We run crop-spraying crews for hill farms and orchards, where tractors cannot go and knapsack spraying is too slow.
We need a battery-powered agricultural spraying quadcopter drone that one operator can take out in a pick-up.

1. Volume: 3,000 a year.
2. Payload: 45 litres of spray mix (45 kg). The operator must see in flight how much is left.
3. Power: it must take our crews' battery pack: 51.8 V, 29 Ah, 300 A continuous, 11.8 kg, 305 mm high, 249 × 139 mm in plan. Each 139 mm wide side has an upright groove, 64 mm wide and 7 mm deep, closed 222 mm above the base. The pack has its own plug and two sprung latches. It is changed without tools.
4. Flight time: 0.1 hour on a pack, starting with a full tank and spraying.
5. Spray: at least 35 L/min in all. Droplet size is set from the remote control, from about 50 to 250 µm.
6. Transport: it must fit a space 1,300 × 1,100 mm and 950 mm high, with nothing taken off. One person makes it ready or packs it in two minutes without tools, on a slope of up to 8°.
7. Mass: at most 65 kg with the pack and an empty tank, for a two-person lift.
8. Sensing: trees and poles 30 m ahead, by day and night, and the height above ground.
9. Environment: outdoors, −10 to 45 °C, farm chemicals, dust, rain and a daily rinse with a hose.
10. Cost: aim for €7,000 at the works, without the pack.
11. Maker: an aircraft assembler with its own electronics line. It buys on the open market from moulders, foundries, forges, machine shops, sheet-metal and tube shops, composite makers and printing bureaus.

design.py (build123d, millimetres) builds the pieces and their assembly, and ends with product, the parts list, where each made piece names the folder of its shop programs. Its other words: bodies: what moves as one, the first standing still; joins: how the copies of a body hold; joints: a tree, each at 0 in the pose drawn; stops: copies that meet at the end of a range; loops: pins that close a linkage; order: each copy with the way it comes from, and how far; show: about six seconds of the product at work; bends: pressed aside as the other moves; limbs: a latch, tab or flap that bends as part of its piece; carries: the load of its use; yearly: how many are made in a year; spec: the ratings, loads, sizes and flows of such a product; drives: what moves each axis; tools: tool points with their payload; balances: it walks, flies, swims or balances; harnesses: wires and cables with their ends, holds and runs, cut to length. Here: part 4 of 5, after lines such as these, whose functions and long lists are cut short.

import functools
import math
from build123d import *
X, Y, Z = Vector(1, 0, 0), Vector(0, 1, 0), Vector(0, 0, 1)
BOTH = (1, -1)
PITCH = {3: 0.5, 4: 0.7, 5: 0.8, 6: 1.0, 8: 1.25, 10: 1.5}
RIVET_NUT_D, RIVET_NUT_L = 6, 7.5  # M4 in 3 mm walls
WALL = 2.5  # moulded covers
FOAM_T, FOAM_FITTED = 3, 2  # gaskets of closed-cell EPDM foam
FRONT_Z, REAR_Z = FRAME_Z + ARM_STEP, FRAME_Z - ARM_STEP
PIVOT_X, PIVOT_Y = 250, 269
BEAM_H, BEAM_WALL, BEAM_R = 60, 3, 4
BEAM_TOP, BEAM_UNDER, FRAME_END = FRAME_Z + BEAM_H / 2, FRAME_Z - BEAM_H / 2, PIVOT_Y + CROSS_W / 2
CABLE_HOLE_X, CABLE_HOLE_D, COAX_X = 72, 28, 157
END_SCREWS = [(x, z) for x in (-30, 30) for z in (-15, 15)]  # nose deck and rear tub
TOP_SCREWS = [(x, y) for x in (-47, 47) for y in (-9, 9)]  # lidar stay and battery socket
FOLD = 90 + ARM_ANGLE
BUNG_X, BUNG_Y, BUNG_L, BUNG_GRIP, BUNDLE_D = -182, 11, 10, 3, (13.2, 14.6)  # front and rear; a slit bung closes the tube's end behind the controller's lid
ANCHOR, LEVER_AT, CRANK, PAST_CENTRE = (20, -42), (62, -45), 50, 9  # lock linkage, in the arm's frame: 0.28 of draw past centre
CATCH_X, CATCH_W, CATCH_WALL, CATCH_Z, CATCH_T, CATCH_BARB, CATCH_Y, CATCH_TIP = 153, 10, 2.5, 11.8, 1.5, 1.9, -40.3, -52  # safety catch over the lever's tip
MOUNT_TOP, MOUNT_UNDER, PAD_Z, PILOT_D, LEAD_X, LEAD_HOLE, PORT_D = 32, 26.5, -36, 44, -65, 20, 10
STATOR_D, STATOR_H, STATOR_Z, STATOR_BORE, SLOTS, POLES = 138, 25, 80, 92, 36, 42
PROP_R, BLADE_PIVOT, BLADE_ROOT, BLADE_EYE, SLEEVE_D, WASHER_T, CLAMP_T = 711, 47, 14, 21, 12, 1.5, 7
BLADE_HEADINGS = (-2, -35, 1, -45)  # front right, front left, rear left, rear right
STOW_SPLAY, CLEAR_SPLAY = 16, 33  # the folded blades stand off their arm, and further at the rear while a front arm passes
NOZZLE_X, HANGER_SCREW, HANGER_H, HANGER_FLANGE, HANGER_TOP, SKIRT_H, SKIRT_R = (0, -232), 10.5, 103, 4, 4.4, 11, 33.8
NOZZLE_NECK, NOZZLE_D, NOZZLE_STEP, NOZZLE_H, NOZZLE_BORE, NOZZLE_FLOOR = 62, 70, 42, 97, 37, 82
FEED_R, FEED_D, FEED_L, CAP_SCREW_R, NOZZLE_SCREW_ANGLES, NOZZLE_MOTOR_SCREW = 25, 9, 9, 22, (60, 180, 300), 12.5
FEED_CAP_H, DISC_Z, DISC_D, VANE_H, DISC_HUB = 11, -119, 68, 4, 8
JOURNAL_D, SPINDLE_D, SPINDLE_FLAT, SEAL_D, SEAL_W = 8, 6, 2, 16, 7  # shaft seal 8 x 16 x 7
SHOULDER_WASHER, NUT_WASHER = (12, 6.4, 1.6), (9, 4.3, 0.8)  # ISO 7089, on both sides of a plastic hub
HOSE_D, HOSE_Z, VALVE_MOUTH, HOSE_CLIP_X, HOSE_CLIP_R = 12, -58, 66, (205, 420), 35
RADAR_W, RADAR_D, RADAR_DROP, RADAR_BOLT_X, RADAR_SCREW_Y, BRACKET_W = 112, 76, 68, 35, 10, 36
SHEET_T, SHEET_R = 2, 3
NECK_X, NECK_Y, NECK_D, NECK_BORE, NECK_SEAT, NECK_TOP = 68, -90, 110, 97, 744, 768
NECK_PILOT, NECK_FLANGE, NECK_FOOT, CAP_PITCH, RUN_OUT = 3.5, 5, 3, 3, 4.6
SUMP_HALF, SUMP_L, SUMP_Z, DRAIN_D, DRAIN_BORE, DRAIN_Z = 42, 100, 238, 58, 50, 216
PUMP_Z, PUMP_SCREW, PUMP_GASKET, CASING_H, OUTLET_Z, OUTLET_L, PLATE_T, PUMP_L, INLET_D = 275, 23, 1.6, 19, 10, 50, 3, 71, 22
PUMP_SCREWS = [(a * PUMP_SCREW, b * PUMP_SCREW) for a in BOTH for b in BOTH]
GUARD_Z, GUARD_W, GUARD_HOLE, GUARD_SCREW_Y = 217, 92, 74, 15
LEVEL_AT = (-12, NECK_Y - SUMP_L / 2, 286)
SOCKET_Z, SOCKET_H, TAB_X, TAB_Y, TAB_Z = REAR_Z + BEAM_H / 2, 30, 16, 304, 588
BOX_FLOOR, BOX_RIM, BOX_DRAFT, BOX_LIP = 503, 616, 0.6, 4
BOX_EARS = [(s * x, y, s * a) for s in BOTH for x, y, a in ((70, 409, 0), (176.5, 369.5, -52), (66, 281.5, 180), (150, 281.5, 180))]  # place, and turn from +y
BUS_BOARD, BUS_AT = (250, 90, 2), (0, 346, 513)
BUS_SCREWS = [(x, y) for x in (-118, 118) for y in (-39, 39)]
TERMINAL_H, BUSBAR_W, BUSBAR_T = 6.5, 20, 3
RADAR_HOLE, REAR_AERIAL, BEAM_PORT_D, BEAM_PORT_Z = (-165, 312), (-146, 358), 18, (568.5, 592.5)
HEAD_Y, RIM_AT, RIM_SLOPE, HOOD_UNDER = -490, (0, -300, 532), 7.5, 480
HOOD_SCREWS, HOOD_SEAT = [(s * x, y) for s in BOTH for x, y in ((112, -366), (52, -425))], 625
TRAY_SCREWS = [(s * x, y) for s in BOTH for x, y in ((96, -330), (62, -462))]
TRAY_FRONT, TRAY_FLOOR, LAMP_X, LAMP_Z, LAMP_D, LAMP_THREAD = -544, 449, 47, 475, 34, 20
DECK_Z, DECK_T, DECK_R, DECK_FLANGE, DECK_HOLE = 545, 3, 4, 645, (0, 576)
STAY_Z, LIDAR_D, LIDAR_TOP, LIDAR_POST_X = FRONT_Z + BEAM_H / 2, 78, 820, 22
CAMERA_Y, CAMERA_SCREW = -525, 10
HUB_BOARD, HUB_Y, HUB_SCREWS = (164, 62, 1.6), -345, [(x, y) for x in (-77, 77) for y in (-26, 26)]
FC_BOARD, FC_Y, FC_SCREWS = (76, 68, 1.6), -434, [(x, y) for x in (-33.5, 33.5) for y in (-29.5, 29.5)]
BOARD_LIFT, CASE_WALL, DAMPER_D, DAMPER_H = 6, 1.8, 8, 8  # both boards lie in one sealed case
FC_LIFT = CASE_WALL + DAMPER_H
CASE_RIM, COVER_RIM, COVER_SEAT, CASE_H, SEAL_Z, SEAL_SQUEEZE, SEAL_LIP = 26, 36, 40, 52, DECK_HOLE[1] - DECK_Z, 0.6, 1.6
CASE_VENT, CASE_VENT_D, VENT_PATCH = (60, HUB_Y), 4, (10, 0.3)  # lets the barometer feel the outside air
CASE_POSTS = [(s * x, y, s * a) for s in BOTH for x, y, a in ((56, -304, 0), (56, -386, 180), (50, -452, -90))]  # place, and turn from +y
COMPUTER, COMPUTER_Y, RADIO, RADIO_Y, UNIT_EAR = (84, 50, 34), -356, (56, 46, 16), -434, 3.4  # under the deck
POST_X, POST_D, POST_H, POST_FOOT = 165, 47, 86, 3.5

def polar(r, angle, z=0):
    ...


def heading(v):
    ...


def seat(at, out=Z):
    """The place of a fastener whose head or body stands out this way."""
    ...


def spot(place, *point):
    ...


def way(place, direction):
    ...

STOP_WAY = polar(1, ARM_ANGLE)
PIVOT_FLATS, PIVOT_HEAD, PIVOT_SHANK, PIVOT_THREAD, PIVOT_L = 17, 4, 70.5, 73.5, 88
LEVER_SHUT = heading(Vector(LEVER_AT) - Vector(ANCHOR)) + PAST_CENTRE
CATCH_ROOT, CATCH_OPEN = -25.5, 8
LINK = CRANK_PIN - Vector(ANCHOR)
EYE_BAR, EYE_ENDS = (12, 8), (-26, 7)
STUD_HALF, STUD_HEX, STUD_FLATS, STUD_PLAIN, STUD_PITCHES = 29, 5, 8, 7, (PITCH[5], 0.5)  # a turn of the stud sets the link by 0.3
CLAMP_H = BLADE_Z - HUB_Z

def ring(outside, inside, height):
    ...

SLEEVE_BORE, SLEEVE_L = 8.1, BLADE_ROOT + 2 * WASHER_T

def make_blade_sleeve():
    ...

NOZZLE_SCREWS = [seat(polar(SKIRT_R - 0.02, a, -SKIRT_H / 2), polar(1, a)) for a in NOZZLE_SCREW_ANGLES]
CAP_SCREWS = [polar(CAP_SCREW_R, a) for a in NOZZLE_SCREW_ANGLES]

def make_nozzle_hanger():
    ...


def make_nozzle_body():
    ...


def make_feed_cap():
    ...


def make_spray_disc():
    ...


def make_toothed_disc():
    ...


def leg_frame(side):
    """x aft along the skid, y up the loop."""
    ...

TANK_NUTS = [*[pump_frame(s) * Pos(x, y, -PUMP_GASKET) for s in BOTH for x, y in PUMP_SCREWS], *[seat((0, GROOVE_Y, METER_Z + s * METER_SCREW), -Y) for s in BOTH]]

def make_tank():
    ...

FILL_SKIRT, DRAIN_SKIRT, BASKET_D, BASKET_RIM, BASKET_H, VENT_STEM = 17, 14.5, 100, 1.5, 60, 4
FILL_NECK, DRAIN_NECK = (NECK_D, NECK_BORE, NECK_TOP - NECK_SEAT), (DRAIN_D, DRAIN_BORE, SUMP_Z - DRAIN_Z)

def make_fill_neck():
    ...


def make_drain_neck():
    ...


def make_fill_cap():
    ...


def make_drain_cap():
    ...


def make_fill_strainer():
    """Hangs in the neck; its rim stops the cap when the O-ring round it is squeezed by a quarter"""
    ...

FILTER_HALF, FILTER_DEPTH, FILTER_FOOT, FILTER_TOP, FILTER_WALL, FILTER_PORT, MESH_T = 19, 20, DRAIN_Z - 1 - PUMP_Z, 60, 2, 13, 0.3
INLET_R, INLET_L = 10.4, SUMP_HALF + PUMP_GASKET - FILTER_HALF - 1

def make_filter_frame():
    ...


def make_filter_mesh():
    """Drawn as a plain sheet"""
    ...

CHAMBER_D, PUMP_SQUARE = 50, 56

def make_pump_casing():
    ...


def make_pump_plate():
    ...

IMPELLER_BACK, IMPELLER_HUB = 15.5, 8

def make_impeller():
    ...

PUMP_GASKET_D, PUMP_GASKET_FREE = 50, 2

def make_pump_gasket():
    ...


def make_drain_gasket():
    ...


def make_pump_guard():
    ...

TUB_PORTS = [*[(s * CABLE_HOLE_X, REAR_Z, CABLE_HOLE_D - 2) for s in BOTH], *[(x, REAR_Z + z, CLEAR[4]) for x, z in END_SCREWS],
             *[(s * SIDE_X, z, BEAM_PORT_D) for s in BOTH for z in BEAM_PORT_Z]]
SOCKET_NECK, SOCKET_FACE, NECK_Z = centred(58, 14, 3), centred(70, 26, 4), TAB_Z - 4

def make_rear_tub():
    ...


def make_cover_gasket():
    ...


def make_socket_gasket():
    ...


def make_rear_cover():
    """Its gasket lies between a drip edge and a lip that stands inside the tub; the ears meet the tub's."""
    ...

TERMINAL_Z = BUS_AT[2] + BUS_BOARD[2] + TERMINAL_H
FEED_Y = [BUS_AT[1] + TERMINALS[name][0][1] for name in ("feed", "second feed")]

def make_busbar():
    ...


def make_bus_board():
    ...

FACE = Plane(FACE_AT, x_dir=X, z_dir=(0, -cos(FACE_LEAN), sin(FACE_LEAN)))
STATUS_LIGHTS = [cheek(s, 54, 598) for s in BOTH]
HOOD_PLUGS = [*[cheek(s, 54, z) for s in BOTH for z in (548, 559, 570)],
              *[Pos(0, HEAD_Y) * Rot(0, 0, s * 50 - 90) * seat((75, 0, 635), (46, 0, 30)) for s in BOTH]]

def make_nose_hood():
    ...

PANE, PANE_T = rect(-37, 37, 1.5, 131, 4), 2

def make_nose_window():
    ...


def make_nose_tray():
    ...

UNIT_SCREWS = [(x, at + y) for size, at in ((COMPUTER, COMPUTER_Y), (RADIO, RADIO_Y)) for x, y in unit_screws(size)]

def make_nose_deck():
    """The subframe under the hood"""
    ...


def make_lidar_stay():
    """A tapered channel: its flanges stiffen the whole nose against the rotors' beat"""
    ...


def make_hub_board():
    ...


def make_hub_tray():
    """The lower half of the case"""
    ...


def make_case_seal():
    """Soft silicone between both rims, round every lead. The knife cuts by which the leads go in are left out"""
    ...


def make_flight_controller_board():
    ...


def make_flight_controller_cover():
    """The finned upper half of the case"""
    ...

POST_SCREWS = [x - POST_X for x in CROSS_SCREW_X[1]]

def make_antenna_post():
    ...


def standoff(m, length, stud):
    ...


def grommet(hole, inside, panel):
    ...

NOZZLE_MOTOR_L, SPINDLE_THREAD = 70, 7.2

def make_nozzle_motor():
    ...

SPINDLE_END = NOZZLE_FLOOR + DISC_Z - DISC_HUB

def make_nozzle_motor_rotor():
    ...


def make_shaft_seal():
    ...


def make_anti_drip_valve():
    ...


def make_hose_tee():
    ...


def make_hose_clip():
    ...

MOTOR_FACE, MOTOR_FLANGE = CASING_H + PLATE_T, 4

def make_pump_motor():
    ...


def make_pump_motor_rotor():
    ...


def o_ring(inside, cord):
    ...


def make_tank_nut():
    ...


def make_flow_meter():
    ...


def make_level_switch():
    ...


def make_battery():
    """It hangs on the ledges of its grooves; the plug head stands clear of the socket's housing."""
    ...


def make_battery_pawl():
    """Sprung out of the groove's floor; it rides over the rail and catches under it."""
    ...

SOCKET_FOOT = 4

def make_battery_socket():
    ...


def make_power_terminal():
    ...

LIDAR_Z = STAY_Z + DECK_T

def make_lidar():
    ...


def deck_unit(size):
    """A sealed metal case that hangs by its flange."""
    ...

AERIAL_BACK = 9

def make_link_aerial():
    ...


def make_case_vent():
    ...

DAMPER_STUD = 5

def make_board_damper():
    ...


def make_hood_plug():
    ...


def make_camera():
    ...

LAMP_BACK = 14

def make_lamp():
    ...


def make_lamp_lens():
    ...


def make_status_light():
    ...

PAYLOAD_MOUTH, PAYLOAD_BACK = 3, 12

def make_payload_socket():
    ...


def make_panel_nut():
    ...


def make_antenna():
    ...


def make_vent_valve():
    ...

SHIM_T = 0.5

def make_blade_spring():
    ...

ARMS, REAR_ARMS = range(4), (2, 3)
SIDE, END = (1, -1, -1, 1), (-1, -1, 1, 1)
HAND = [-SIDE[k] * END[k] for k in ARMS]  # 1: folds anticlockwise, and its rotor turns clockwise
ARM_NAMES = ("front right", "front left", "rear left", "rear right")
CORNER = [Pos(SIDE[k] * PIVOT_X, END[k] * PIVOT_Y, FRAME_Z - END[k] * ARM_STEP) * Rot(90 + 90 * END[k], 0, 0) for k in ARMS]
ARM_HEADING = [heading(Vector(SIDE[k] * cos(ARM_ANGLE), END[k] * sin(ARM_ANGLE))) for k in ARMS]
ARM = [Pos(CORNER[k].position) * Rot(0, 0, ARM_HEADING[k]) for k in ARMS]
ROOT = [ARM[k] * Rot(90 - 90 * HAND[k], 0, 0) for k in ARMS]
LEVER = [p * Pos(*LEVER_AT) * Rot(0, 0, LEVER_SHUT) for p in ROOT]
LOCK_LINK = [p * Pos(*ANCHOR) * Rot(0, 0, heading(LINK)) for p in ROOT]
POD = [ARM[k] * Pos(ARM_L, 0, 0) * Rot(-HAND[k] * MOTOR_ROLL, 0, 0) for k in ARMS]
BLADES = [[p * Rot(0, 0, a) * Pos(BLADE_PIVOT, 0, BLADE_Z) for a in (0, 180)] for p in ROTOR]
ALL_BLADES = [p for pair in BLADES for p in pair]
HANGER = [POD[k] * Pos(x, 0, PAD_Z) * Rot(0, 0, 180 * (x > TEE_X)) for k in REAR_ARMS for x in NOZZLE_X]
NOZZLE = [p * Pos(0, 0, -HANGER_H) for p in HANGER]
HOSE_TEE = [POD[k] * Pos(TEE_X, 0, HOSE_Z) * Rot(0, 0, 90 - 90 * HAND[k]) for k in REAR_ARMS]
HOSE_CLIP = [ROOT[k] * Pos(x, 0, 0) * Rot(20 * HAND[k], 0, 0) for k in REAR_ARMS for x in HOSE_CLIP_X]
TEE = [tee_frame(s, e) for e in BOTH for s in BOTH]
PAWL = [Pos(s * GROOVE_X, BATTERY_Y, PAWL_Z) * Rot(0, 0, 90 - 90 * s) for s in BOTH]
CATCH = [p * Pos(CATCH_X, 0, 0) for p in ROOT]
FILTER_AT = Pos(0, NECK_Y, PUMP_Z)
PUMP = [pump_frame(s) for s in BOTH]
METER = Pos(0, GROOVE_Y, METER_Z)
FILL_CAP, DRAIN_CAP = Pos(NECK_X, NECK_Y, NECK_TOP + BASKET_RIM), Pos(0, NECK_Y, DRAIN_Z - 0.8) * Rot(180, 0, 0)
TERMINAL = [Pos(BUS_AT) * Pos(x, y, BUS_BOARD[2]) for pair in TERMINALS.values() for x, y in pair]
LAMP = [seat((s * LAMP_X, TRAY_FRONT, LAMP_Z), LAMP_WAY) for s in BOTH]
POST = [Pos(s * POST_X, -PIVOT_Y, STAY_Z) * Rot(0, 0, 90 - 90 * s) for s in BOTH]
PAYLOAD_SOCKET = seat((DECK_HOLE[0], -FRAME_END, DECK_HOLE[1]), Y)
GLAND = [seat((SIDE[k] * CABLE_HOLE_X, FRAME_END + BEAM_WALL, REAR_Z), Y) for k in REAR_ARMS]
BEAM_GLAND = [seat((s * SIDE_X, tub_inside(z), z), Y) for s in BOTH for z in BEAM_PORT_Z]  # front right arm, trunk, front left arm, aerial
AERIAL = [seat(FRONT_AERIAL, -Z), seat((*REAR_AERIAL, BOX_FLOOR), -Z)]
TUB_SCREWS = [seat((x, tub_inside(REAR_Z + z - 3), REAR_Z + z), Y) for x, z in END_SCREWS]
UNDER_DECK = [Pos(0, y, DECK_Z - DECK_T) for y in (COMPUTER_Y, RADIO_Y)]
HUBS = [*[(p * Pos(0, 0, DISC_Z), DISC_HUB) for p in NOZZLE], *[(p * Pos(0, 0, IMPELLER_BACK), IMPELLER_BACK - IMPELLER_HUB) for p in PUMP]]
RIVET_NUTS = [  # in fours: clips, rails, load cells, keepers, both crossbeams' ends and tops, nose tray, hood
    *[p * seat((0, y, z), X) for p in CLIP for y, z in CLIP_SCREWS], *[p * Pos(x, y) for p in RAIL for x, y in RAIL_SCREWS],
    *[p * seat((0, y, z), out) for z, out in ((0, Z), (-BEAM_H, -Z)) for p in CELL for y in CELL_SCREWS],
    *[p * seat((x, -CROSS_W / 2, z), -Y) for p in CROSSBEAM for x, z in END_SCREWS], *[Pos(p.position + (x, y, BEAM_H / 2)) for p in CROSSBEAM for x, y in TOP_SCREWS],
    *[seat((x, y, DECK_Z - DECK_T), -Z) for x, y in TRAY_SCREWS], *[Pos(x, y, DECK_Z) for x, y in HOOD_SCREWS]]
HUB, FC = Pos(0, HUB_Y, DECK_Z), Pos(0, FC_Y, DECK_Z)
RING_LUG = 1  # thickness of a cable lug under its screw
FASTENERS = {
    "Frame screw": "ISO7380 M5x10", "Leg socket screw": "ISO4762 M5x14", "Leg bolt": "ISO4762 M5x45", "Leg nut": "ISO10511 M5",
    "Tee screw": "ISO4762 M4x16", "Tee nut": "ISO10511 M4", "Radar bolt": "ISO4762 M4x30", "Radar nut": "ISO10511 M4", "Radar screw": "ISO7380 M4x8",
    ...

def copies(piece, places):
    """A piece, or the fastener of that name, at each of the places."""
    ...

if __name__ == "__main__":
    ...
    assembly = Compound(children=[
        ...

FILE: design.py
        *copies(make_blade_sleeve(), [p * Pos(0, 0, -SLEEVE_L / 2) for p in ALL_BLADES]),  # Blade sleeve
        *copies(ring(30, SLEEVE_D + 0.2, WASHER_T), [p * Pos(0, 0, BLADE_ROOT / 2) for p in ALL_BLADES]),  # Blade washer
        *copies(ring(30, SLEEVE_D + 0.2, SHIM_T), [p * seat((0, 0, -BLADE_ROOT / 2), -Z) for p in ALL_BLADES]),  # Blade shim
        *copies(make_blade_spring(), [p * seat((0, 0, -BLADE_ROOT / 2), -Z) for p in ALL_BLADES]),  # Blade spring
        *copies("Blade bolt", [p * seat((0, 0, -CLAMP_H), -Z) for p in ALL_BLADES]),  # Blade bolt
        *copies("Blade nut", [p * Pos(0, 0, CLAMP_H) for p in ALL_BLADES]),  # Blade nut

        *copies(make_nozzle_hanger(), HANGER),  # Nozzle hanger
        *copies("Hanger screw", [p * seat((s * HANGER_SCREW, 0, -HANGER_TOP), -Z) for p in HANGER for s in BOTH]),  # Hanger screw
        *copies(make_nozzle_body(), NOZZLE),  # Nozzle body
        *copies("Nozzle screw", [p * q for p in NOZZLE for q in NOZZLE_SCREWS]),  # Nozzle screw
        *copies(make_nozzle_motor(), [p * Pos(0, 0, -NOZZLE_FLOOR) for p in NOZZLE]),  # Nozzle motor
        *copies(make_nozzle_motor_rotor(), [p * Pos(0, 0, -NOZZLE_FLOOR) for p in NOZZLE]),  # Nozzle motor rotor
        *copies(ring(7.5, 3.6, 1), [p * seat((0, s * NOZZLE_MOTOR_SCREW, -NOZZLE_H), -Z) for p in NOZZLE for s in BOTH]),  # Sealing washer
        *copies("Nozzle motor screw", [p * seat((0, s * NOZZLE_MOTOR_SCREW, -NOZZLE_H - 1), -Z) for p in NOZZLE for s in BOTH]),  # Nozzle motor screw
        *copies(make_shaft_seal(), [*[p * seat((0, 0, SEAL_W + 0.5 - NOZZLE_H), -Z) for p in NOZZLE], *[p * seat((0, 0, CASING_H + SEAL_W + 0.3), -Z) for p in PUMP]]),  # Shaft seal
        *copies(make_feed_cap(), [p * Pos(0, 0, -NOZZLE_H) for p in NOZZLE]),  # Feed cap
        *copies("Feed cap screw", [p * seat(h - Z * (NOZZLE_H + FEED_CAP_H), -Z) for p in NOZZLE for h in CAP_SCREWS]),  # Feed cap screw
        *copies(make_spray_disc(), [p * Pos(0, 0, DISC_Z) for p in NOZZLE]),  # Spray disc
        *copies(make_toothed_disc(), [p * Pos(0, 0, DISC_Z + VANE_H) for p in NOZZLE]),  # Toothed disc
        *copies(ring(*SHOULDER_WASHER), [p for p, _ in HUBS]),  # Shoulder washer
        *copies(ring(*NUT_WASHER), [p * seat((0, 0, -length), -Z) for p, length in HUBS]),  # Nut washer
        *copies("Disc nut", [p * seat((0, 0, DISC_Z - DISC_HUB - NUT_WASHER[2]), -Z) for p in NOZZLE]),  # Disc nut
        *copies(make_anti_drip_valve(), NOZZLE),  # Anti-drip valve
        *copies(o_ring(6.5, 1.5), [p * Pos(FEED_R, 0, -FEED_L / 2) for p in NOZZLE]),  # Valve O-ring
        *copies(make_hose_tee(), HOSE_TEE),  # Hose tee
        *copies(make_hose_clip(), HOSE_CLIP),  # Hose clip

        make_tank(),  # Tank-1
        Pos(NECK_X, NECK_Y, NECK_SEAT) * make_fill_neck(),  # Fill neck-1
        seat((0, NECK_Y, SUMP_Z), -Z) * make_drain_neck(),  # Drain neck-1
        *copies(make_tank_nut(), TANK_NUTS),  # Tank nut
        FILTER_AT * make_filter_frame(),  # Filter frame-1
        *copies(make_filter_mesh(), [FILTER_AT * Rot(0, 0, a) for a in (0, 180)]),  # Outlet filter
        *copies(ring(16.4, FILTER_PORT, 7.9), [p * seat((0, 0, 6 - INLET_L), -Z) for p in PUMP]),  # Inlet seal
        Pos(NECK_X, NECK_Y, NECK_TOP) * make_fill_strainer(),  # Fill strainer-1
        Pos(NECK_X, NECK_Y, NECK_TOP + BASKET_RIM / 2) * o_ring(BASKET_D, 2),  # Fill O-ring-1
        FILL_CAP * make_fill_cap(),  # Fill cap-1
        FILL_CAP * make_vent_valve(),  # Vent valve-1
        Pos(0, NECK_Y, DRAIN_Z - 0.9) * make_drain_gasket(),  # Drain gasket-1
        DRAIN_CAP * make_drain_cap(),  # Drain cap-1
        seat(LEVEL_AT, -Y) * make_level_switch(),  # Level switch-1
        METER * make_flow_meter(),  # Flow meter-1
        *copies("Flow meter screw", [p * Pos(0, 0, PUMP_GASKET + 3) for p in TANK_NUTS[-2:]]),  # Flow meter screw
        *copies(make_pump_gasket(), [p * Pos(0, 0, -(PUMP_GASKET_FREE + PUMP_GASKET) / 2) for p in PUMP]),  # Pump gasket
        *copies(make_pump_casing(), PUMP),  # Pump casing
        *copies(o_ring(CHAMBER_D, 1.5), [p * Pos(0, 0, CASING_H - 0.6) for p in PUMP]),  # Pump O-ring
        *copies(make_pump_plate(), [p * Pos(0, 0, CASING_H) for p in PUMP]),  # Pump plate
        *copies(make_impeller(), PUMP),  # Impeller
        *copies("Impeller nut", [p * seat((0, 0, IMPELLER_HUB - NUT_WASHER[2]), -Z) for p in PUMP]),  # Impeller nut
        *copies(ring(14.6, 11.2, 14), [p * seat((OUTLET_L - 14, 0, OUTLET_Z), X) for p in PUMP]),  # Hose ferrule
        *copies(make_pump_motor(), PUMP),  # Pump motor
        *copies(make_pump_motor_rotor(), PUMP),  # Pump motor rotor
        *copies("Pump screw", [p * Pos(x, y, MOTOR_FACE + MOTOR_FLANGE) for p in PUMP for x, y in PUMP_SCREWS]),  # Pump screw
        Pos(0, NECK_Y, 0) * make_pump_guard(),  # Pump guard-1
        *copies("Guard screw", [p * Pos(s * GUARD_SCREW_Y, 0, PUMP_L + SHEET_T) for p in PUMP for s in BOTH]),  # Guard screw

        make_rear_tub(),  # Rear tub-1
        *copies(ring(9, 4.6, 1), TUB_SCREWS),  # Tub washer
        *copies("Tub screw", [p * Pos(0, 0, 1) for p in TUB_SCREWS]),  # Tub screw
        *copies(grommet(TUB_PORTS[0][2], BUNDLE_D[1], BEAM_WALL), GLAND),  # Tub grommet
        *copies(grommet(BEAM_PORT_D, 12.6, WALL), BEAM_GLAND[::2]),  # Feed grommet
        BEAM_GLAND[1] * grommet(BEAM_PORT_D, 7.4, WALL),  # Trunk grommet-1
        BEAM_GLAND[3] * grommet(BEAM_PORT_D, 2.5, WALL),  # Aerial grommet-1
        seat((*RADAR_HOLE, BOX_FLOOR), -Z) * grommet(PORT_D, 3.2, WALL),  # Radar grommet-1
        Pos(BUS_AT) * make_bus_board(),  # Bus board-1
        *copies("Bus board screw", [Pos(BUS_AT) * Pos(x, y, BUS_BOARD[2]) for x, y in BUS_SCREWS]),  # Bus board screw
        *copies(make_power_terminal(), TERMINAL),  # Power terminal
        *copies("Terminal screw", [p * Pos(0, 0, TERMINAL_H + RING_LUG) for p in TERMINAL[2:-2]]),  # Terminal screw
        make_battery_socket(),  # Battery socket-1
        Pos(0, FRAME_END + (FOAM_T - FOAM_FITTED) / 2, NECK_Z) * Rot(90, 0, 0) * make_socket_gasket(),  # Socket gasket-1
        *copies("Socket screw", [Pos(x, PIVOT_Y + y, SOCKET_Z + SOCKET_FOOT) for x, y in TOP_SCREWS]),  # Socket screw
        *copies(make_busbar(), [Pos(s * TAB_X, 0, 0) for s in BOTH]),  # Busbar
        *copies("Busbar screw", [Pos(s * TAB_X, y, z + BUSBAR_T) for s in BOTH for y, z in zip((TAB_Y, *FEED_Y), (TAB_Z, TERMINAL_Z, TERMINAL_Z))]),  # Busbar screw
        make_rear_cover(),  # Rear cover-1
        Pos(0, 0, BOX_RIM + FOAM_FITTED - FOAM_T) * make_cover_gasket(),  # Cover gasket-1
        *copies("Rear cover screw", [Pos(x, y, BOX_RIM + FOAM_FITTED + WALL - 1) for x, y, _ in BOX_EARS]),  # Rear cover screw
        make_battery(),  # Battery-1
        *copies(make_battery_pawl(), PAWL),  # Battery pawl

        make_nose_deck(),  # Nose deck-1
        *copies("Deck screw", [seat((x, -FRAME_END - DECK_T, FRONT_Z + z), -Y) for x, z in END_SCREWS]),  # Deck screw
        *copies(grommet(CABLE_HOLE_D, 24, BEAM_WALL), [*[seat((s * CABLE_HOLE_X, -FRAME_END, FRONT_Z), -Y) for s in BOTH], Pos(0, HEAD_Y - 4, DECK_Z)]),  # Beam grommet
        PAYLOAD_SOCKET * make_payload_socket(),  # Payload socket-1
        Pos(0, 0, DECK_Z) * make_hub_tray(),  # Hub tray-1
        HUB * Pos(0, 0, BOARD_LIFT) * make_hub_board(),  # Hub board-1
        *copies("Hub screw", [HUB * Pos(x, y, BOARD_LIFT + HUB_BOARD[2]) for x, y in HUB_SCREWS]),  # Hub screw
        *copies(make_board_damper(), [FC * Pos(x, y, CASE_WALL) for x, y in FC_SCREWS]),  # Board damper
        FC * Pos(0, 0, FC_LIFT) * make_flight_controller_board(),  # Flight controller board-1
        *copies("Flight board screw", [FC * Pos(x, y, FC_LIFT + FC_BOARD[2]) for x, y in FC_SCREWS]),  # Flight board screw
        Pos(0, 0, DECK_Z) * make_case_seal(),  # Case seal-1
        *copies(standoff(3, COVER_SEAT, 5), [Pos(x, y, DECK_Z) for x, y, _ in CASE_POSTS]),  # Case standoff
        Pos(0, 0, DECK_Z) * make_flight_controller_cover(),  # Flight controller cover-1
        Pos(*CASE_VENT, DECK_Z + CASE_H) * make_case_vent(),  # Case vent-1
        *copies("Flight cover screw", [Pos(x, y, DECK_Z + COVER_SEAT + WALL) for x, y, _ in CASE_POSTS]),  # Flight cover screw
        UNDER_DECK[0] * deck_unit(COMPUTER),  # Perception computer-1
        UNDER_DECK[1] * deck_unit(RADIO),  # Link radio-1
        *copies("Unit screw", [seat((x, y, DECK_Z - DECK_T - UNIT_EAR), -Z) for x, y in UNIT_SCREWS]),  # Unit screw
        *copies(make_link_aerial(), AERIAL),  # Link aerial
        Pos(0, CAMERA_Y, DECK_Z) * make_camera(),  # Camera-1
        *copies("Camera screw", [seat((s * CAMERA_SCREW, CAMERA_Y, DECK_Z - DECK_T), -Z) for s in BOTH]),  # Camera screw
        Pos(0, 0, STAY_Z) * make_lidar_stay(),  # Lidar stay-1
        *copies("Stay screw", [Pos(x, y - PIVOT_Y, LIDAR_Z) for x, y in TOP_SCREWS]),  # Stay screw
        Pos(0, HEAD_Y, LIDAR_Z) * make_lidar(),  # Lidar-1
        *copies(standoff(4, STAY_Z - DECK_Z, 8), [seat((s * LIDAR_POST_X, HEAD_Y, STAY_Z), -Z) for s in BOTH]),  # Lidar post
        *copies("Lidar post screw", [seat((s * LIDAR_POST_X, HEAD_Y, DECK_Z - DECK_T), -Z) for s in BOTH]),  # Lidar post screw
        make_nose_tray(),  # Nose tray-1
        *copies("Tray screw", [seat((x, y, DECK_Z - DECK_T - WALL), -Z) for x, y in TRAY_SCREWS]),  # Tray screw
        *copies(make_lamp(), LAMP),  # Lamp

        *copies(make_lamp_lens(), LAMP),  # Lamp lens
        *copies(make_panel_nut(), [p * seat((0, 0, -t), -Z) for p, t in zip((*LAMP, PAYLOAD_SOCKET, *AERIAL), (WALL, WALL, DECK_T, WALL, WALL))]),  # Panel nut
        *copies(standoff(4, HOOD_SEAT - DECK_Z, 8), [Pos(x, y, DECK_Z) for x, y in HOOD_SCREWS]),  # Hood standoff
        make_nose_hood(),  # Nose hood-1
        FACE.offset(-WALL - PANE_T).location * make_nose_window(),  # Nose window-1
        *copies(make_status_light(), STATUS_LIGHTS),  # Status light
        *copies(make_hood_plug(), HOOD_PLUGS),  # Hood plug
        *copies("Hood screw", [Pos(x, y, HOOD_SEAT + WALL) for x, y in HOOD_SCREWS]),  # Hood screw
        *copies(make_antenna_post(), POST),  # Antenna post
        *copies(make_antenna(), POST),  # Antenna
        *copies("Antenna post screw", [p * Pos(x, 0, POST_FOOT) for p in POST for x in POST_SCREWS]),  # Antenna post screw
    ])


def of(piece, k=0, each=1):
    """The names of the kth set of so many copies."""
    return [f"{piece}-{k * each + n + 1}" for n in range(each)]


def one(piece, k):
    return f"{piece}-{k + 1}"


def handed(piece, k):
    return one(f"{piece} {'AB'[k % 2]}", k // 2)


def blades(k, piece="Blade"):
    return of(f"{piece} CCW" if k % 2 else f"{piece} CW", k // 2, 2)


def thread(male, d, start, end, pitch=None):
    return {"male": male, "d": d, "pitch": pitch or PITCH[d], "from": start, "to": end}


def unit(name, material, finish, grams, *threads, **more):
    return {"bought": name, "material": material, "finish": finish, "grams": grams, **({"threads": threads} if threads else {}), **more}


def standoff_unit(m, length, stud, grams):
    return unit(f"male-female hexagon standoff M{m} x {length} + {stud}", "aluminium", "aluminium", grams,
                thread(True, m, (0, 0, 0), (0, 0, -stud)), thread(False, m, (0, 0, length), (0, 0, max(0.8, length - 10))))


def put(names, direction=None, travel=40):
    return {"put": [names] if isinstance(names, str) else names, **({} if direction is None else {"from": direction, "travel": travel})}


def group(name, *steps):
    return {"group": name, "steps": steps}


CORNERS = ("Corner A-1", "Corner B-1", "Corner B-2", "Corner A-2")
BUNGS = ("Front bung-1", "Front bung-2", "Rear bung-1", "Rear bung-2")
BLUE, BLACK, DARK, GREY, ANODISED = "#1f74bd plastic", "#17191c plastic", "#25282c paint", "#55595e paint", "#25282c anodised"
AL, CAST, DIE_CAST, SHEET, NYLON = "aluminium 6061-T6", "aluminium A356", "aluminium A380", "aluminium 5052-H32", "PA6-GF30"
# The A356 castings are heat-treated to T6, and the rotor shaft's bar is hardened and tempered to 800 MPa
MADE = {
    "Crossbeam": (AL, ANODISED), "Side beam": (AL, ANODISED), "Corner A": (CAST, DARK), "Corner B": (CAST, DARK), "Stowage clip": (NYLON, BLACK), "Battery rail": (NYLON, BLACK),
    "Leg socket": (DIE_CAST, DARK), "Leg loop": (AL, DARK), "Front crossbar": (AL, ANODISED), "Rear crossbar": (AL, ANODISED),
    "Tee half A": (NYLON, "#33373b plastic"), "Tee half B": (NYLON, "#33373b plastic"), "Radar bracket": (SHEET, ANODISED),
    "Arm root": (AL, "#55595e anodised"), "Pivot bolt": ("bolt steel 23MnB4", "zinc steel"), "Lock lever": (DIE_CAST, GREY), "Link eye": ("stainless steel 304", "stainless steel"),
    "Anchor eye": ("stainless steel 304", "stainless steel"), "Link stud": ("alloy steel 42CrMo4", "zinc steel"),
    "Arm tube A": ("aluminium 7075-T6", "#3f4247 anodised"), "Arm tube B": ("aluminium 7075-T6", "#3f4247 anodised"), "Motor mount A": (CAST, GREY), "Motor mount B": (CAST, GREY),
    "Controller gasket": ("foam", "black rubber"), "Heat sink": (DIE_CAST, "#383b3f paint"), "Speed controller board": ("FR4", "green"),
    "Stator carrier": (DIE_CAST, DARK), "Rotor shaft": ("stainless steel 420", "stainless steel"), "Rotor bell": (AL, "#43464b anodised"),
    "Motor bowl A": ("ASA", "#4a7db3 plastic"), "Motor bowl B": ("ASA", "#4a7db3 plastic"), "Pod foot": (NYLON, BLACK),
    "Blade clamp": (AL, ANODISED), "Blade CW": ("PA6-CF30", "#34383a plastic"), "Blade CCW": ("PA6-CF30", "#34383a plastic"), "Blade sleeve": ("stainless steel 303", "stainless steel"),
    "Nozzle hanger": (NYLON, "#5c6064 plastic"), "Nozzle body": (AL, "#1f74bd anodised"), "Feed cap": ("acetal (POM)", BLACK), "Spray disc": ("acetal (POM)", BLACK), "Toothed disc": ("acetal (POM)", BLACK),
    "Tank": ("HDPE", "#deded8 plastic"), "Fill neck": ("HDPE", "#deded8 plastic"), "Drain neck": ("HDPE", "#deded8 plastic"),
    "Fill strainer": ("PP", "white plastic"), "Fill cap": ("PP", BLACK), "Drain gasket": ("rubber EPDM", "black rubber"), "Drain cap": ("PP", BLACK),
    "Pump gasket": ("rubber EPDM", "black rubber"), "Pump casing": ("PP-GF30", BLACK), "Pump plate": ("PP-GF30", BLACK), "Impeller": ("acetal (POM)", "white plastic"), "Pump guard": (SHEET, ANODISED),
    "Rear tub": ("PC-ABS V0", BLUE), "Bus board": ("FR4", "green"), "Busbar": ("copper", "tin"), "Rear cover": ("ASA", BLUE),
    "Nose deck": (SHEET, ANODISED), "Hub tray": ("PC-ABS V0", BLACK), "Hub board": ("FR4", "green"), "Flight controller board": ("FR4", "green"), "Flight controller cover": (DIE_CAST, GREY),
    "Lidar stay": (SHEET, ANODISED), "Nose tray": ("ASA", BLACK), "Nose hood": ("ASA", BLUE), "Nose window": ("acrylic", "#0b0c0e plastic"), "Antenna post": ("ASA", BLUE),
    "Lever catch": ("PA6", "#8d9196 plastic"), "Tank keeper": (SHEET, ANODISED), "Filter frame": ("PP", "white plastic"), "Cover gasket": ("foam", "black rubber"),
    "Socket gasket": ("foam", "black rubber"), "Case seal": ("silicone", "black rubber"), "Blade spar CW": (NYLON, "#34383a plastic"), "Blade spar CCW": (NYLON, "#34383a plastic")}
LOCKED = ["Tube bolt", *[f"{place} screw" for place in ("Leg socket", "Radar", "Load cell", "Motor", "Heat sink", "Propeller", "Nozzle motor", "Guard", "Busbar", "Terminal",
                                                       "Deck", "Stay", "Lidar post", "Flight cover", "Keeper", "Unit")]]  # pre-coated, where metal is clamped to metal
PATCHED = [f"{place} screw" for place in ("Frame", "Clip", "Rail", "Bowl", "Pod foot", "Hanger", "Nozzle", "Feed cap", "Pump", "Flow meter", "Tub", "Socket", "Camera", "Hub",
                                         "Controller board", "Flight board", "Tray", "Hood", "Antenna post")]  # beside plastics, which thread lock would crack
MOTOR = "frameless brushless outrunner motor kit 13825, stator 138 x 25, 36N42P, 60 KV, 52 V, 4 kW, 33 N m for 3 s, sensorless"
NOZZLE_MOTOR = "brushless motor 36 x 70 with built-in CAN driver and Hall sensors, 52 V 200 W, 0.2 N m, 10000 rpm, push-pull socket, IP67"
PUMP_MOTOR = "brushless motor 55 x 49 with built-in CAN driver and Hall sensors, 52 V 200 W, 0.18 N m, 10500 rpm, IP67"
PACK = ("smart lithium battery 14S 51.8 V 29 Ah 300 A, 600 A for 10 s, with CAN, protection, fuse, thermistor, power switch, "
        "floating plug and two sprung pawls, IP65")
LAMP_UNIT = "LED spot lamp 12 V 5 W, M20 panel mount, M8 socket, IP67"
PIECES = {
    **{name: {"folder": name.lower().replace(" ", "_"), "material": material, "finish": finish} for name, (material, finish) in MADE.items()},
    **{name: {"bought": size + " thread lock" * (name in LOCKED) + " nylon patch" * (name in PATCHED), "finish": "stainless steel"} for name, size in FASTENERS.items()},
    "Clip buffer": unit("rubber cord 8 x 26, 60 Shore A", "rubber EPDM", "black rubber", 1.5),
    "Load cell": unit("digital beam load cell 50 kg, CAN, 12 V 0.2 W, IP67", "aluminium", DARK, 45),
    "Radar": unit("rotating millimetre-wave radar 360 x 50 degrees, 12 V 5 W, IP67", "plastic", "#2b2e31 plastic", 380,
                  *[thread(False, 4, (s * RADAR_W / 2, e * RADAR_SCREW_Y, 0), (s * (RADAR_W / 2 - 8), e * RADAR_SCREW_Y, 0)) for s in BOTH for e in BOTH]),
    "Pivot bush": unit("flanged composite plain bush 12 x 14 x 9, flange 20", "PTFE-lined stainless steel", "stainless steel", 4),
    "Lever screw": unit("shoulder screw 6 x 6, M5, 12.9, zinc-nickel, thread lock", "hardened alloy steel", "zinc steel", 5, thread(True, 5, (0, 0, 0), (0, 0, -8))),
    **{name: unit("shoulder screw 6 x 16, M5, ISO 7379, 12.9, zinc-nickel, thread lock", "hardened alloy steel", "zinc steel", 7.3, thread(True, 5, (0, 0, 0), (0, 0, -9.5))) for name in ("Link screw", "Anchor screw")},
    "Thermal pad": unit("insulating thermal pad 0.5 mm, 3 W/mK, die-cut", "silicone", "grey rubber", 12),
    "Motor stator": unit(MOTOR, "electrical steel and copper", "copper", 1300),
    "Magnet rotor": unit(MOTOR, "steel and NdFeB", "#43464b paint", 490),
    "Bearing outer ring": {"bought": "BEARING 6003"}, "Bearing inner ring": {"bought": "BEARING 6003"},  # 6003-2RS C3, without its balls, cage and seals
    "Wave washer": unit("bearing preload wave washer 17.3 x 22.6 x 0.3, 1.6 free, pressed to 0.8", "stainless spring steel 301", "stainless steel", 0.4),  # drawn flat
    "Circlip": unit("shaft circlip DIN 471 17 x 1, groove 16.2 x 1.1", "stainless spring steel 301", "stainless steel", 0.8, flexible=True),
    "Blade washer": unit("ptfe friction washer 12.2 x 30 x 1.5", "PTFE", "white plastic", 1.9),
    "Nozzle motor": unit(NOZZLE_MOTOR, "aluminium", DARK, 190, *[thread(False, 3, (0, s * NOZZLE_MOTOR_SCREW, 0), (0, s * NOZZLE_MOTOR_SCREW, 6.5)) for s in BOTH]),
    "Nozzle motor rotor": unit(NOZZLE_MOTOR, "stainless steel", "stainless steel", 100, thread(True, 4, (0, 0, SPINDLE_END + 0.3), (0, 0, SPINDLE_END - SPINDLE_THREAD))),
    "Shaft seal": unit("pressure rotary shaft seal 8 x 16 x 7, short backed lip, 5 bar, FKM", "rubber FKM", "black rubber", 2.5),
    "Shoulder washer": {"bought": "ISO7089 M6", "finish": "stainless steel"}, "Nut washer": {"bought": "ISO7089 M4", "finish": "stainless steel"},
    "Anti-drip valve": unit("spring-loaded FKM diaphragm anti-drip valve 0.3 bar, 9 mm plug-in outlet, 12 mm push-in inlet", "PP", BLACK, 58),
    "Valve O-ring": {"bought": "ORING 6.5x1.5", "material": "rubber FKM"},
    "Hose tee": unit("push-in tee 12 mm with M5 mounting stud", "acetal (POM)", BLACK, 24, thread(True, 5, (0, 0, PAD_Z - HOSE_Z), (0, 0, PAD_Z - HOSE_Z + 5.5))),
    "Hose clip": unit("nylon boom clip, 50 mm tube to 12 mm hose", "PA6", BLACK, 6),
    "Tank nut": unit("closed-end knurled sealing rivet nut M4, stainless", "stainless steel", "stainless steel", 2, thread(False, 4, (0, 0, PUMP_GASKET), (0, 0, -12))),
    "Outlet filter": unit("woven polypropylene filter mesh 38 x 96, 50 mesh", "PP", "white plastic", 0.5),
    "Inlet seal": unit("rubber sleeve seal 16.4 x 13 x 8, 50 Shore A", "rubber FKM", "black rubber", 1.1),
    "Level switch": unit("side-entry float level switch 16 mm, 12 V", "PP", BLACK, 14),
    "Flow meter": unit("two-channel electromagnetic flow meter 2 x 20 L/min, 12 mm quick-release push-in ports, CAN, 12 V 2 W, IP67", "PP", BLACK, 160),
    "Pump O-ring": {"bought": "ORING 50x1.5", "material": "rubber FKM"}, "Fill O-ring": {"bought": "ORING 100x2", "material": "rubber FKM"},
    "Pump motor": unit(PUMP_MOTOR, "aluminium", DARK, 250, *[thread(False, 4, (s * GUARD_SCREW_Y, 0, PUMP_L), (s * GUARD_SCREW_Y, 0, PUMP_L - 8)) for s in BOTH]),
    "Pump motor rotor": unit(PUMP_MOTOR, "stainless steel", "stainless steel", 75, thread(True, 4, (0, 0, IMPELLER_HUB + 0.3), (0, 0, IMPELLER_HUB - SPINDLE_THREAD))),
    "Power terminal": unit("solder-in brass power terminal M5, 10 x 10, tinned, 250 A", "brass", "tin", 5, thread(False, 5, (0, 0, TERMINAL_H), (0, 0, 0))),
    "Battery socket": unit("blade battery connector 60 V 300 A, 600 A for 10 s, with guide pins and signal lead, IP65", "PBT-GF30 V0 and copper", BLACK, 240, *[thread(False, 5, (s * TAB_X, TAB_Y, TAB_Z), (s * TAB_X, TAB_Y, TAB_Z - 8)) for s in BOTH]),
    "Battery": unit(PACK, "lithium cells", "#8d9196 plastic", 11770), "Battery pawl": unit(PACK, NYLON, BLACK, 15),
    "Beam grommet": unit("rubber grommet 28 x 24, 3 mm panel", "rubber EPDM", "black rubber", 2),
    "Tub grommet": unit("sealing cable grommet 26 x 14.6, 3 mm panel", "rubber EPDM", "black rubber", 3.4),
    **{f"{name} grommet": unit(f"slit sealing cable grommet {size}, 2.5 mm panel", "rubber EPDM", "black rubber", grams)
       for name, size, grams in (("Feed", "18 x 12.6", 1.4), ("Trunk", "18 x 7.4", 2), ("Aerial", "18 x 2.5", 2.2), ("Radar", "10 x 3.2", 0.8))},
    "Front bung": unit("slit duct sealing plug 50 x 13 x 10 for a 47 mm bore, 30 Shore A", "rubber EPDM", "black rubber", 19),
    "Rear bung": unit("slit duct sealing plug 50 x 14.6 x 10 for a 47 mm bore, 30 Shore A", "rubber EPDM", "black rubber", 18.7),
    "Stop pad": unit("polyurethane push-in buffer 5 x 7, 90 Shore A", "TPU", "black rubber", 0.15),
    "Gasket spacer": unit("spacer sleeve 6 x 4.2 x 2, stainless", "stainless steel", "stainless steel", 0.2),
    "Tub washer": unit("bonded seal M4, 4.6 x 9 x 1, stainless and FKM", "stainless steel", "stainless steel", 0.3),
    "Hood plug": unit("rubber blanking plug 7 x 4 with head", "rubber EPDM", "black rubber", 0.25),
    "Rivet nut": unit("flush knurled rivet nut M4, hole 6, grip 3, stainless", "stainless steel", "stainless steel", 1, thread(False, 4, (0, 0, -BEAM_WALL), (0, 0, -RIVET_NUT_L))),
    "Vent valve": unit("umbrella and duckbill valve 22 mm, lets air in at 3 mbar and out at 10", "rubber FKM", "black rubber", 0.9),
    "Blade shim": unit("ptfe-faced stainless thrust washer 12.2 x 30 x 0.5", "stainless steel", "stainless steel", 2),
    "Blade spring": unit("disc spring DIN 2093 C25, 25 x 12.2 x 0.7, 1.6 free, pressed to 1.0: 550 N", "stainless spring steel 301", "stainless steel", 2),
    "Sealing washer": unit("bonded seal M3, 3.6 x 7.5 x 1, stainless and FKM", "stainless steel", "stainless steel", 0.2),
    "Hose ferrule": unit("crimp ferrule for 12 mm hose, stainless", "stainless steel", "stainless steel", 3),  # drawn solid with the hose's end under it
    "Phase grommet": unit("rubber sealing grommet 20 x 11 for three 7.2 mm leads", "rubber EPDM", "black rubber", 2),  # its three holes are drawn as one
    "Lead bush": unit("rubber cable bush 10 x 4.6 x 6", "rubber EPDM", "black rubber", 0.5),
    "Nozzle bush": unit("rubber cable bush 10 x 4.6 x 12", "rubber EPDM", "black rubber", 1),
    "Coax bush": unit("rubber cable bush 6 x 4.6 x 10", "rubber EPDM", "black rubber", 0.2),
    "Blind plug": unit("rubber blanking plug 10 x 6", "rubber EPDM", "black rubber", 0.6),
    "Payload socket": unit("push-pull panel socket, 10 pins, 100 V 5 A, M20 x 1, IP67", "brass", "nickel", 18, thread(True, LAMP_THREAD, (0, 0, 0), (0, 0, -PAYLOAD_BACK), 1)),
    "Tie mount": unit("self-adhesive cable tie mount 19 x 19", "PA6", BLACK, 0.8),
    "Board damper": unit("silicone rubber mount 8 x 8, M3 male-female, 40 Shore A, 20 N/mm", "silicone and brass", "grey rubber", 1.2,
                         thread(True, 3, (0, 0, 0), (0, 0, -DAMPER_STUD)), thread(False, 3, (0, 0, DAMPER_H), (0, 0, DAMPER_H / 2))),
    "Case vent": unit("self-adhesive ePTFE vent membrane 10 mm with acrylic adhesive ring, IP67", "PTFE", "white plastic", 0.03),
    "Perception computer": unit("fanless embedded computer 6 TOPS, powered Ethernet port for a lidar, CAN, 12 V 8 W, IP67", "aluminium", DARK, 190),
    "Link radio": unit("control and video link air unit, 2.4 and 5.8 GHz 2T2R, 2 km, H.265 encoder, UART, 12 V 5 W, IP67", "aluminium", DARK, 70),
    "Link aerial": unit("dual-band stub aerial 2.4 and 5.8 GHz, M20 panel mount, with coaxial lead, IP67", "plastic", BLACK, 16, thread(True, LAMP_THREAD, (0, 0, 0), (0, 0, -AERIAL_BACK), 1)),
    "Case standoff": standoff_unit(3, COVER_SEAT, 5, 2.8), "Lidar post": standoff_unit(4, round(STAY_Z - DECK_Z), 8, 12), "Hood standoff": standoff_unit(4, HOOD_SEAT - DECK_Z, 8, 9),
    "Camera": unit("pilot camera 1080p 130 degrees, 12 V 2 W", "plastic", BLACK, 35, *[thread(False, 3, (s * CAMERA_SCREW, 0, 0), (s * CAMERA_SCREW, 0, 7)) for s in BOTH]),
    "Lidar": unit("dome lidar 120 x 70 degrees, 40 m, Ethernet, 12 V 35 W, IP67", "aluminium and PC", "#7f8798 plastic", 650, *[thread(False, 4, (s * LIDAR_POST_X, 0, 0), (s * LIDAR_POST_X, 0, 8)) for s in BOTH]),
    "Lamp": unit(LAMP_UNIT, "aluminium", DARK, 38, thread(True, LAMP_THREAD, (0, 0, 0), (0, 0, -LAMP_BACK), 1)),
    "Lamp lens": unit(LAMP_UNIT, "PC", "white plastic", 2),
    "Status light": unit("LED panel indicator 12 V 20 mA, barbed for a 5 mm hole, IP67", "PC", "white plastic", 0.6),
    "Panel nut": unit("panel nut M20 x 1", "PA6", BLACK, 1, thread(False, LAMP_THREAD, (0, 0, 0), (0, 0, 4), 1)),
    "Antenna": unit("active helical RTK GNSS antenna, 3.3 V, with coaxial lead", "plastic", "white plastic", 22)}
PIECES["Pivot bolt"]["threads"] = [thread(True, 10, (0, 0, -PIVOT_THREAD), (0, 0, -PIVOT_L))]
PIECES["Link stud"]["threads"] = [thread(True, 5, (0, 0, s * STUD_HALF), (0, 0, s * STUD_PLAIN), pitch) for s, pitch in zip(BOTH, STUD_PITCHES)]
for name, pitch in zip(("Link eye", "Anchor eye"), STUD_PITCHES):
    PIECES[name]["threads"] = [thread(False, 5, (EYE_ENDS[0], 0, 0), (EYE_ENDS[0] + 14, 0, 0), pitch)]
for name, (d, _, h), skirt in (("Fill", FILL_NECK, FILL_SKIRT), ("Drain", DRAIN_NECK, DRAIN_SKIRT)):
    PIECES[f"{name} neck"]["threads"] = [thread(True, d, (0, 0, h), (0, 0, NECK_FOOT + RUN_OUT), CAP_PITCH)]
    PIECES[f"{name} cap"]["threads"] = [thread(False, d, (0, 0, -skirt), (0, 0, -RUN_OUT), CAP_PITCH)]


def lever_angle(fold):
    """Where the lock lever stands, from shut, when the arm is folded so far."""
    reach = spot(Rot(0, 0, -fold), *ANCHOR) - Vector(LEVER_AT)
    opening = math.degrees(math.acos((CRANK ** 2 + reach.length ** 2 - LINK.length ** 2) / (2 * CRANK * reach.length)))
    return heading(reach) % 360 + opening - 360 - LEVER_SHUT


def stowed(k, rear_splay=CLEAR_SPLAY):
    """Both blades folded back along their arm."""
    name, splay = ARM_NAMES[k], rear_splay if k in REAR_ARMS else STOW_SPLAY
    return {f"{name} rotor": (ARM_HEADING[k] + 90 + HAND[k] * splay - BLADE_HEADINGS[k]) % 360, f"{name} blade 1": 90, f"{name} blade 2": -90}


LEVER_SWING, LOCK_STRETCH = math.floor(-100 * lever_angle(FOLD)) / 100, 0.42  # at dead centre the link draws the arm so far into its stop pads
bodies, joints, loops, stops, drives, bends, limbs = {"frame": ["Crossbeam-1"]}, [], [], [], [], [], []
joins = [*[[one("Clip buffer", n), one("Stowage clip", n // 2), "glue"] for n in range(4)], *[[one("Tie mount", k), CORNERS[k], "glue"] for k in ARMS[:2]],
         *[[name, "Tank-1", "crimp"] for name in of("Tank nut", 0, 10)], *[[one("Hose ferrule", n), one("Pump casing", n), "crimp"] for n in range(2)],
         *[[name, host, "crimp"] for n, host in enumerate(4 * of("Side beam", 0, 2) + 2 * of("Crossbeam", 0, 2) + 2 * ["Nose deck-1"]) for name in of("Rivet nut", n, 4)],
         *[[one("Lead bush", 2 + n), one("Side beam", n), "press"] for n in range(2)], *[[name, "Crossbeam-1", "press"] for name in of("Coax bush", 0, 2)],
         ["Level switch-1", "Tank-1", "press"],  # its rubber bush is spread in the hole by its own nut
         *[["Tank-1", name, "rests"] for name in of("Load cell", 0, 4)], *[["Battery-1", name, "rests"] for name in of("Battery rail", 0, 2) + ["Battery socket-1"]],
         *[[name, "Bus board-1", "solder"] for name in of("Power terminal", 0, 12)],
         *[[one("Antenna", n), one("Antenna post", n), "glue"] for n in range(2)], ["Nose window-1", "Nose hood-1", "glue"], ["Case vent-1", "Flight controller cover-1", "glue"],
         *[[CORNERS[k], beam, "glue"] for k in ARMS for beam in (one("Crossbeam", END[k] > 0), one("Side beam", SIDE[k] < 0))],
         *[[name, "Filter frame-1", "weld"] for name in of("Outlet filter", 0, 2)], *[[one("Inlet seal", n), one("Pump casing", n), "press"] for n in range(2)],
         *[[name, "Nose hood-1", "press"] for name in of("Hood plug", 0, len(HOOD_PLUGS))], ["Cover gasket-1", "Rear cover-1", "glue"],
         ["Fill neck-1", "Tank-1", "weld"], ["Drain neck-1", "Tank-1", "weld"],
         *[[one("Lamp lens", n), one("Lamp", n), "glue"] for n in range(2)], *[[name, "Nose hood-1", "press"] for name in of("Status light", 0, 2)]]

rivet_nuts = [put(of("Rivet nut", n, 4), way(p, Z), 15) for n, p in enumerate(RIVET_NUTS[::4])]
order = [
    put("Crossbeam-1"), put(CORNERS[0], X, 80), put(CORNERS[1], -X, 80), put(of("Frame screw", 0, 4), -Z), put(of("Side beam", 0, 2), Y, 100),
    group("rear end", put("Crossbeam-2"), put(CORNERS[3], X, 80), put(CORNERS[2], -X, 80), put(of("Frame screw", 1, 4), Z), put(of("Frame screw", 2, 4), -Z)),
    put("@rear end", Y, 100), put(of("Frame screw", 3, 4) + of("Frame screw", 4, 4), Z), put(of("Leg socket", 0, 4), -Z), put(of("Leg socket screw", 0, 8), -Z),
    put(of("Tie mount", 0, 2), Y, 60), *rivet_nuts[:-2]]
for n, s in enumerate(BOTH):
    order += [put(one("Leg loop", n), way(leg_frame(s), -Y), 60)]
    for m, e in enumerate(BOTH):
        order += [put(one("Leg bolt", 2 * n + m), -e * Y, 50), {"put": [one("Leg nut", 2 * n + m)], "path": [e * Y * 10, s * X * 60]}]
    order += [put(one("Stowage clip", n), s * X), put(of("Clip screw", n, 4), s * X), put(of("Clip buffer", n, 2), Y),
              put(one("Battery rail", n), -s * X), put(of("Rail screw", n, 4), -s * X, 80)]
order += [put("Rear crossbar-1", Y), put("Front crossbar-1", -Y)]
for n, place in enumerate(TEE):
    out = way(place, Z)
    order += [put(one("Tee half A", n), out), put(one("Tee half B", n), -out), put(of("Tee screw", n, 2), out), put(of("Tee nut", n, 2), -out)]
order += [
    put("Radar bracket-1", -Z), put(of("Radar bolt", 0, 2), Z), put(of("Radar nut", 0, 2), -Z), put("Radar-1", -Z, 80), put(of("Radar screw", 0, 2), X), put(of("Radar screw", 1, 2), -X),
    put(of("Load cell", 0, 4), Z), put(of("Load cell screw", 0, 8), Z), put("Rear tub-1", Y), put(of("Tub washer", 0, 4), Y, 20), put(of("Tub screw", 0, 4), Y, 20),
    put([*of("Tub grommet", 0, 2), *of("Feed grommet", 0, 2), "Trunk grommet-1", "Aerial grommet-1"], Y, 20), put(["Radar grommet-1", "Link aerial-2"], -Z), put("Panel nut-5", Z),
    group("bus board", put("Bus board-1"), put(of("Power terminal", 0, 12), Z)), put("@bus board", Z, 120), put(of("Bus board screw", 0, 4), Z),
    group("socket", put("Battery socket-1"), put("Socket gasket-1", Y)), put("@socket", -Y), put(of("Socket screw", 0, 4), Z), put(of("Busbar", 0, 2), Z, 110), put(of("Busbar screw", 0, 6), Z),
    put(of("Beam grommet", 0, 2), -Y), put(of("Coax bush", 0, 2) + of("Lead bush", 1, 2), Z),
    group("nose deck", put("Nose deck-1"), *rivet_nuts[-2:], put("Payload socket-1", Y), put("Panel nut-3", -Y),
          put("Hub tray-1", Z), put("Hub board-1", Z), put(of("Hub screw", 0, 4), Z), put(of("Board damper", 0, 4), Z),
          put("Flight controller board-1", Z), put(of("Flight board screw", 0, 4), Z), put("Case seal-1", Z), put(["Beam grommet-3", *of("Case standoff", 0, 6)], Z),
          put(["Perception computer-1", "Link radio-1"], -Z), put(of("Unit screw", 0, 8), -Z), put("Camera-1", Z), put(of("Camera screw", 0, 2), -Z)),
    put("@nose deck", -Y), put(of("Deck screw", 0, 4), -Y), put(of("Hood standoff", 0, 4), Z)]
for n in range(2):
    order += [group(f"antenna {n + 1}", put(one("Antenna post", n)), put(one("Antenna", n), -Z, 90)), put(f"@antenna {n + 1}", Z), put(of("Antenna post screw", n, 2), Z)]

nozzles, pod_covers, propellers = [], [], []
for k, name in enumerate(ARM_NAMES):
    out, up, across, lock_side, root_up, corner_up = way(ARM[k], X), way(POD[k], Z), way(POD[k], Y), way(ROOT[k], -Y), way(ROOT[k], Z), way(CORNER[k], Z)
    arm, lever, link, catch, rotor = (f"{name} {part}" for part in ("arm", "lock lever", "lock link", "catch", "rotor"))
    tube, mount, root, carrier, shaft, bell = handed("Arm tube", k), handed("Motor mount", k), one("Arm root", k), one("Stator carrier", k), one("Rotor shaft", k), one("Rotor bell", k)
    outer, inner, washers = of("Bearing outer ring", k, 2), of("Bearing inner ring", k, 2), of("Blade washer", k, 2)
    bodies[arm] = [tube, mount, BUNGS[k], *[copy for piece, each in (
        ("Arm root", 1), ("Pivot bush", 2), ("Lever screw", 2), ("Tube bolt", 2), ("Stop pad", 2), ("Lever catch", 1),
        ("Controller gasket", 1), ("Gasket spacer", 4), ("Heat sink", 1), ("Heat sink screw", 4), ("Thermal pad", 1),
        ("Speed controller board", 1), ("Controller board screw", 4), ("Stator carrier", 1), ("Motor screw", 4), ("Motor stator", 1), ("Bearing outer ring", 2),
        ("Motor bowl A", 1), ("Motor bowl B", 1), ("Bowl screw", 4)) for copy in of(piece, k, each)]]
    bodies[arm] += of("Hose clip", k - 2, 2) + of("Hose tee", k - 2) if k in REAR_ARMS else of("Pod foot", k) + of("Pod foot screw", k, 2)
    bodies[lever] = [one("Lock lever", k), one("Link screw", k)]
    bodies[link] = [one("Link stud", k), one("Anchor eye", k), one("Link nut", k), one("Link eye", k)]
    bodies[rotor] = [copy for piece, each in (
        ("Rotor bell", 1), ("Rotor shaft", 1), ("Magnet rotor", 1), ("Bearing inner ring", 2), ("Wave washer", 1), ("Circlip", 1), ("Blade clamp", 2), ("Propeller screw", 4),
        ("Blade sleeve", 2), ("Blade washer", 2), ("Blade shim", 2), ("Blade spring", 2), ("Blade bolt", 2), ("Blade nut", 2)) for copy in of(piece, k, each)]
    first = {**stowed(k), **stowed(3 - k), f"{ARM_NAMES[3 - k]} catch": CATCH_OPEN, f"{ARM_NAMES[3 - k]} lock lever": LEVER_SWING} if k in REAR_ARMS else stowed(k)
    joints += [
        {"name": f"{name} fold", "type": "hinge", "on": "frame", "moves": arm, "at": ARM[k].position, "axis": root_up, "range": [-LOCK_STRETCH, FOLD], "after": {**first, catch: CATCH_OPEN, lever: 3 * PAST_CENTRE}},
        {"name": lever, "type": "hinge", "on": arm, "moves": lever, "at": LEVER[k].position, "axis": -root_up, "range": [0, LEVER_SWING], "after": {**first, catch: CATCH_OPEN},
         "holds_by": [one("Lever catch", k), one("Lock lever", k)]},  # and past centre, the link presses it on the tube
        {"name": link, "type": "hinge", "on": lever, "moves": link, "at": spot(LEVER[k], CRANK, 0), "axis": root_up},
        {"name": rotor, "type": "hinge", "on": arm, "moves": rotor, "at": spot(POD[k], 0, 0, STATOR_Z), "axis": up}]
    for n, (blade, spar) in enumerate(zip(blades(k), blades(k, "Blade spar"))):
        bodies[f"{name} blade {n + 1}"] = [blade, spar]
        joins += [[blade, spar, "overmould"]]
        propellers += [group(f"{name} blade {n + 1}", put(spar), put(blade, up))]
        joints += [{"name": f"{name} blade {n + 1}", "type": "hinge", "on": rotor, "moves": f"{name} blade {n + 1}", "at": BLADES[k][n].position, "axis": up,
                    "range": [-105, 105], "holds_by": [washers[n], blade]}]
    loops += [{"between": [link, "frame"], "at": LOCK_LINK[k].position, "axis": root_up}]
    stops += [{"joint": f"{name} fold", "at": 0, "between": [one("Stop pad", 2 * k), CORNERS[k]]}, {"joint": f"{name} fold", "at": FOLD, "between": [tube, one("Stowage clip", SIDE[k] < 0)]},
              {"joint": lever, "at": 0, "between": [one("Lock lever", k), tube]}]
    bends += [[one("Clip buffer", 2 * (SIDE[k] < 0) + (END[k] > 0)), tube], *[[stop, CORNERS[k]] for stop in of("Stop pad", k, 2)]]
    limbs += [{"name": catch, "of": one("Lever catch", k), "box": [[-CATCH_W, CATCH_TIP - 1, CATCH_Z - CATCH_BARB - 0.5], [CATCH_W, CATCH_ROOT - 1, 20]],
               "at": spot(CATCH[k], 0, CATCH_ROOT, CATCH_Z + CATCH_T / 2), "axis": -out, "range": [0, CATCH_OPEN]}]
    drives += [{"joint": rotor, "by": [one("Motor stator", k), one("Magnet rotor", k)], "rated": 18, "peak": 33, "speed": 2500 * 6}]  # a hover at 100 kg takes 15 N m
    joins += [[tube, root, "glue"], [tube, mount, "glue"], [BUNGS[k], tube, "press"], [one("Motor stator", k), carrier, "glue"], [one("Magnet rotor", k), bell, "glue"], [shaft, bell, "press"],
              [one("Lever catch", k), tube, "glue"], *[[bush, root, "press"] for bush in of("Pivot bush", k, 2) + of("Stop pad", k, 2)], *[[race, carrier, "press"] for race in outer],
              *[[race, shaft, "press"] for race in inner]]  # the inner rings are a push fit, so that the wave washer can load them
    clips = of("Hose clip", k - 2, 2) if k in REAR_ARMS else []
    joins += [[clip, tube, "clamp"] for clip in clips]
    board_side = across * HAND[k]
    seals = of("Lead bush", k - 2) + of("Nozzle bush", k - 2, 2) if k in REAR_ARMS else of("Blind plug", k, 2)
    bodies[arm] += [one("Phase grommet", k), *seals]
    joins += [[seal, mount, "press"] for seal in (one("Phase grommet", k), *seals)]
    order += [
        group(f"{name} bell", put(bell), put(shaft, up, 100), put(one("Magnet rotor", k), -up, 80)),
        group(f"{name} motor", put(carrier), put(one("Motor stator", k), up), put([outer[0], inner[0]], -up), put([outer[1], inner[1]], up), put(one("Wave washer", k), up),
              put(f"@{name} bell", up, 90), put(one("Circlip", k), -up)),
        group(f"{name} controller", put(one("Heat sink", k)), put(one("Thermal pad", k), board_side), put(one("Speed controller board", k), board_side),
              put(of("Controller board screw", k, 4), board_side), put(one("Controller gasket", k), board_side), put(of("Gasket spacer", k, 4), board_side)),
        group(arm, put(root), put(of("Pivot bush", k, 2)[0], Z), put(of("Pivot bush", k, 2)[1], -Z), put(tube, out, 100), put(of("Tube bolt", k, 2)[0], root_up, 80),
              put(of("Stop pad", k, 2), way(ROOT[k], -STOP_WAY), 15), put([one("Lever catch", k), *clips], out, 460), put(BUNGS[k], out), put(mount, out, 100), put(of("Tube bolt", k, 2)[1], up, 80),
              put(one("Phase grommet", k), up), {"put": seals[:1], "path": [out * 14, board_side * -60]}, put(seals[1:], -up), put(f"@{name} motor", up), put(of("Motor screw", k, 4), -up)),
        put(f"@{arm}", out, 70), put(one("Pivot bolt", k), -corner_up, 95), put(one("Pivot nut", k), corner_up),
        put(one("Lock lever", k), lock_side), put(of("Lever screw", k, 2)[0], root_up, 20), put(of("Lever screw", k, 2)[1], -root_up, 20),
        group(link, put(one("Link stud", k)), put(one("Anchor eye", k), way(LOCK_LINK[k], -X)),
              put(one("Link nut", k), way(LOCK_LINK[k], X)), put(one("Link eye", k), way(LOCK_LINK[k], X))),
        put(f"@{link}", way(ROOT[k], polar(1, -52))), put(one("Anchor screw", k), corner_up), put(one("Link screw", k), root_up)]
    pod_covers += [
        put(f"@{name} controller", -board_side), put(of("Heat sink screw", k, 4), -board_side),
        put(one("Motor bowl A", k), across, 90), put(of("Bowl screw", 2 * k, 2), across, 60), put(one("Motor bowl B", k), -across, 90), put(of("Bowl screw", 2 * k + 1, 2), -across, 60)]
    order += [put(one("Hose tee", k - 2), -up)] if k in REAR_ARMS else [put(one("Pod foot", k), -up), put(of("Pod foot screw", k, 2), -up)]
    propellers += [
        group(f"{name} propeller", put(of("Blade clamp", k, 2)[0]), put(of("Blade bolt", k, 2), -up, 50), put(of("Blade sleeve", k, 2), up), put(of("Blade spring", k, 2), up),
              put(of("Blade shim", k, 2), up), *[put(f"@{name} blade {n}", up, 50) for n in (1, 2)], put(washers, up), put(of("Blade clamp", k, 2)[1], up), put(of("Blade nut", k, 2), up)),
        put(f"@{name} propeller", up), put(of("Propeller screw", k, 4), up, 50)]
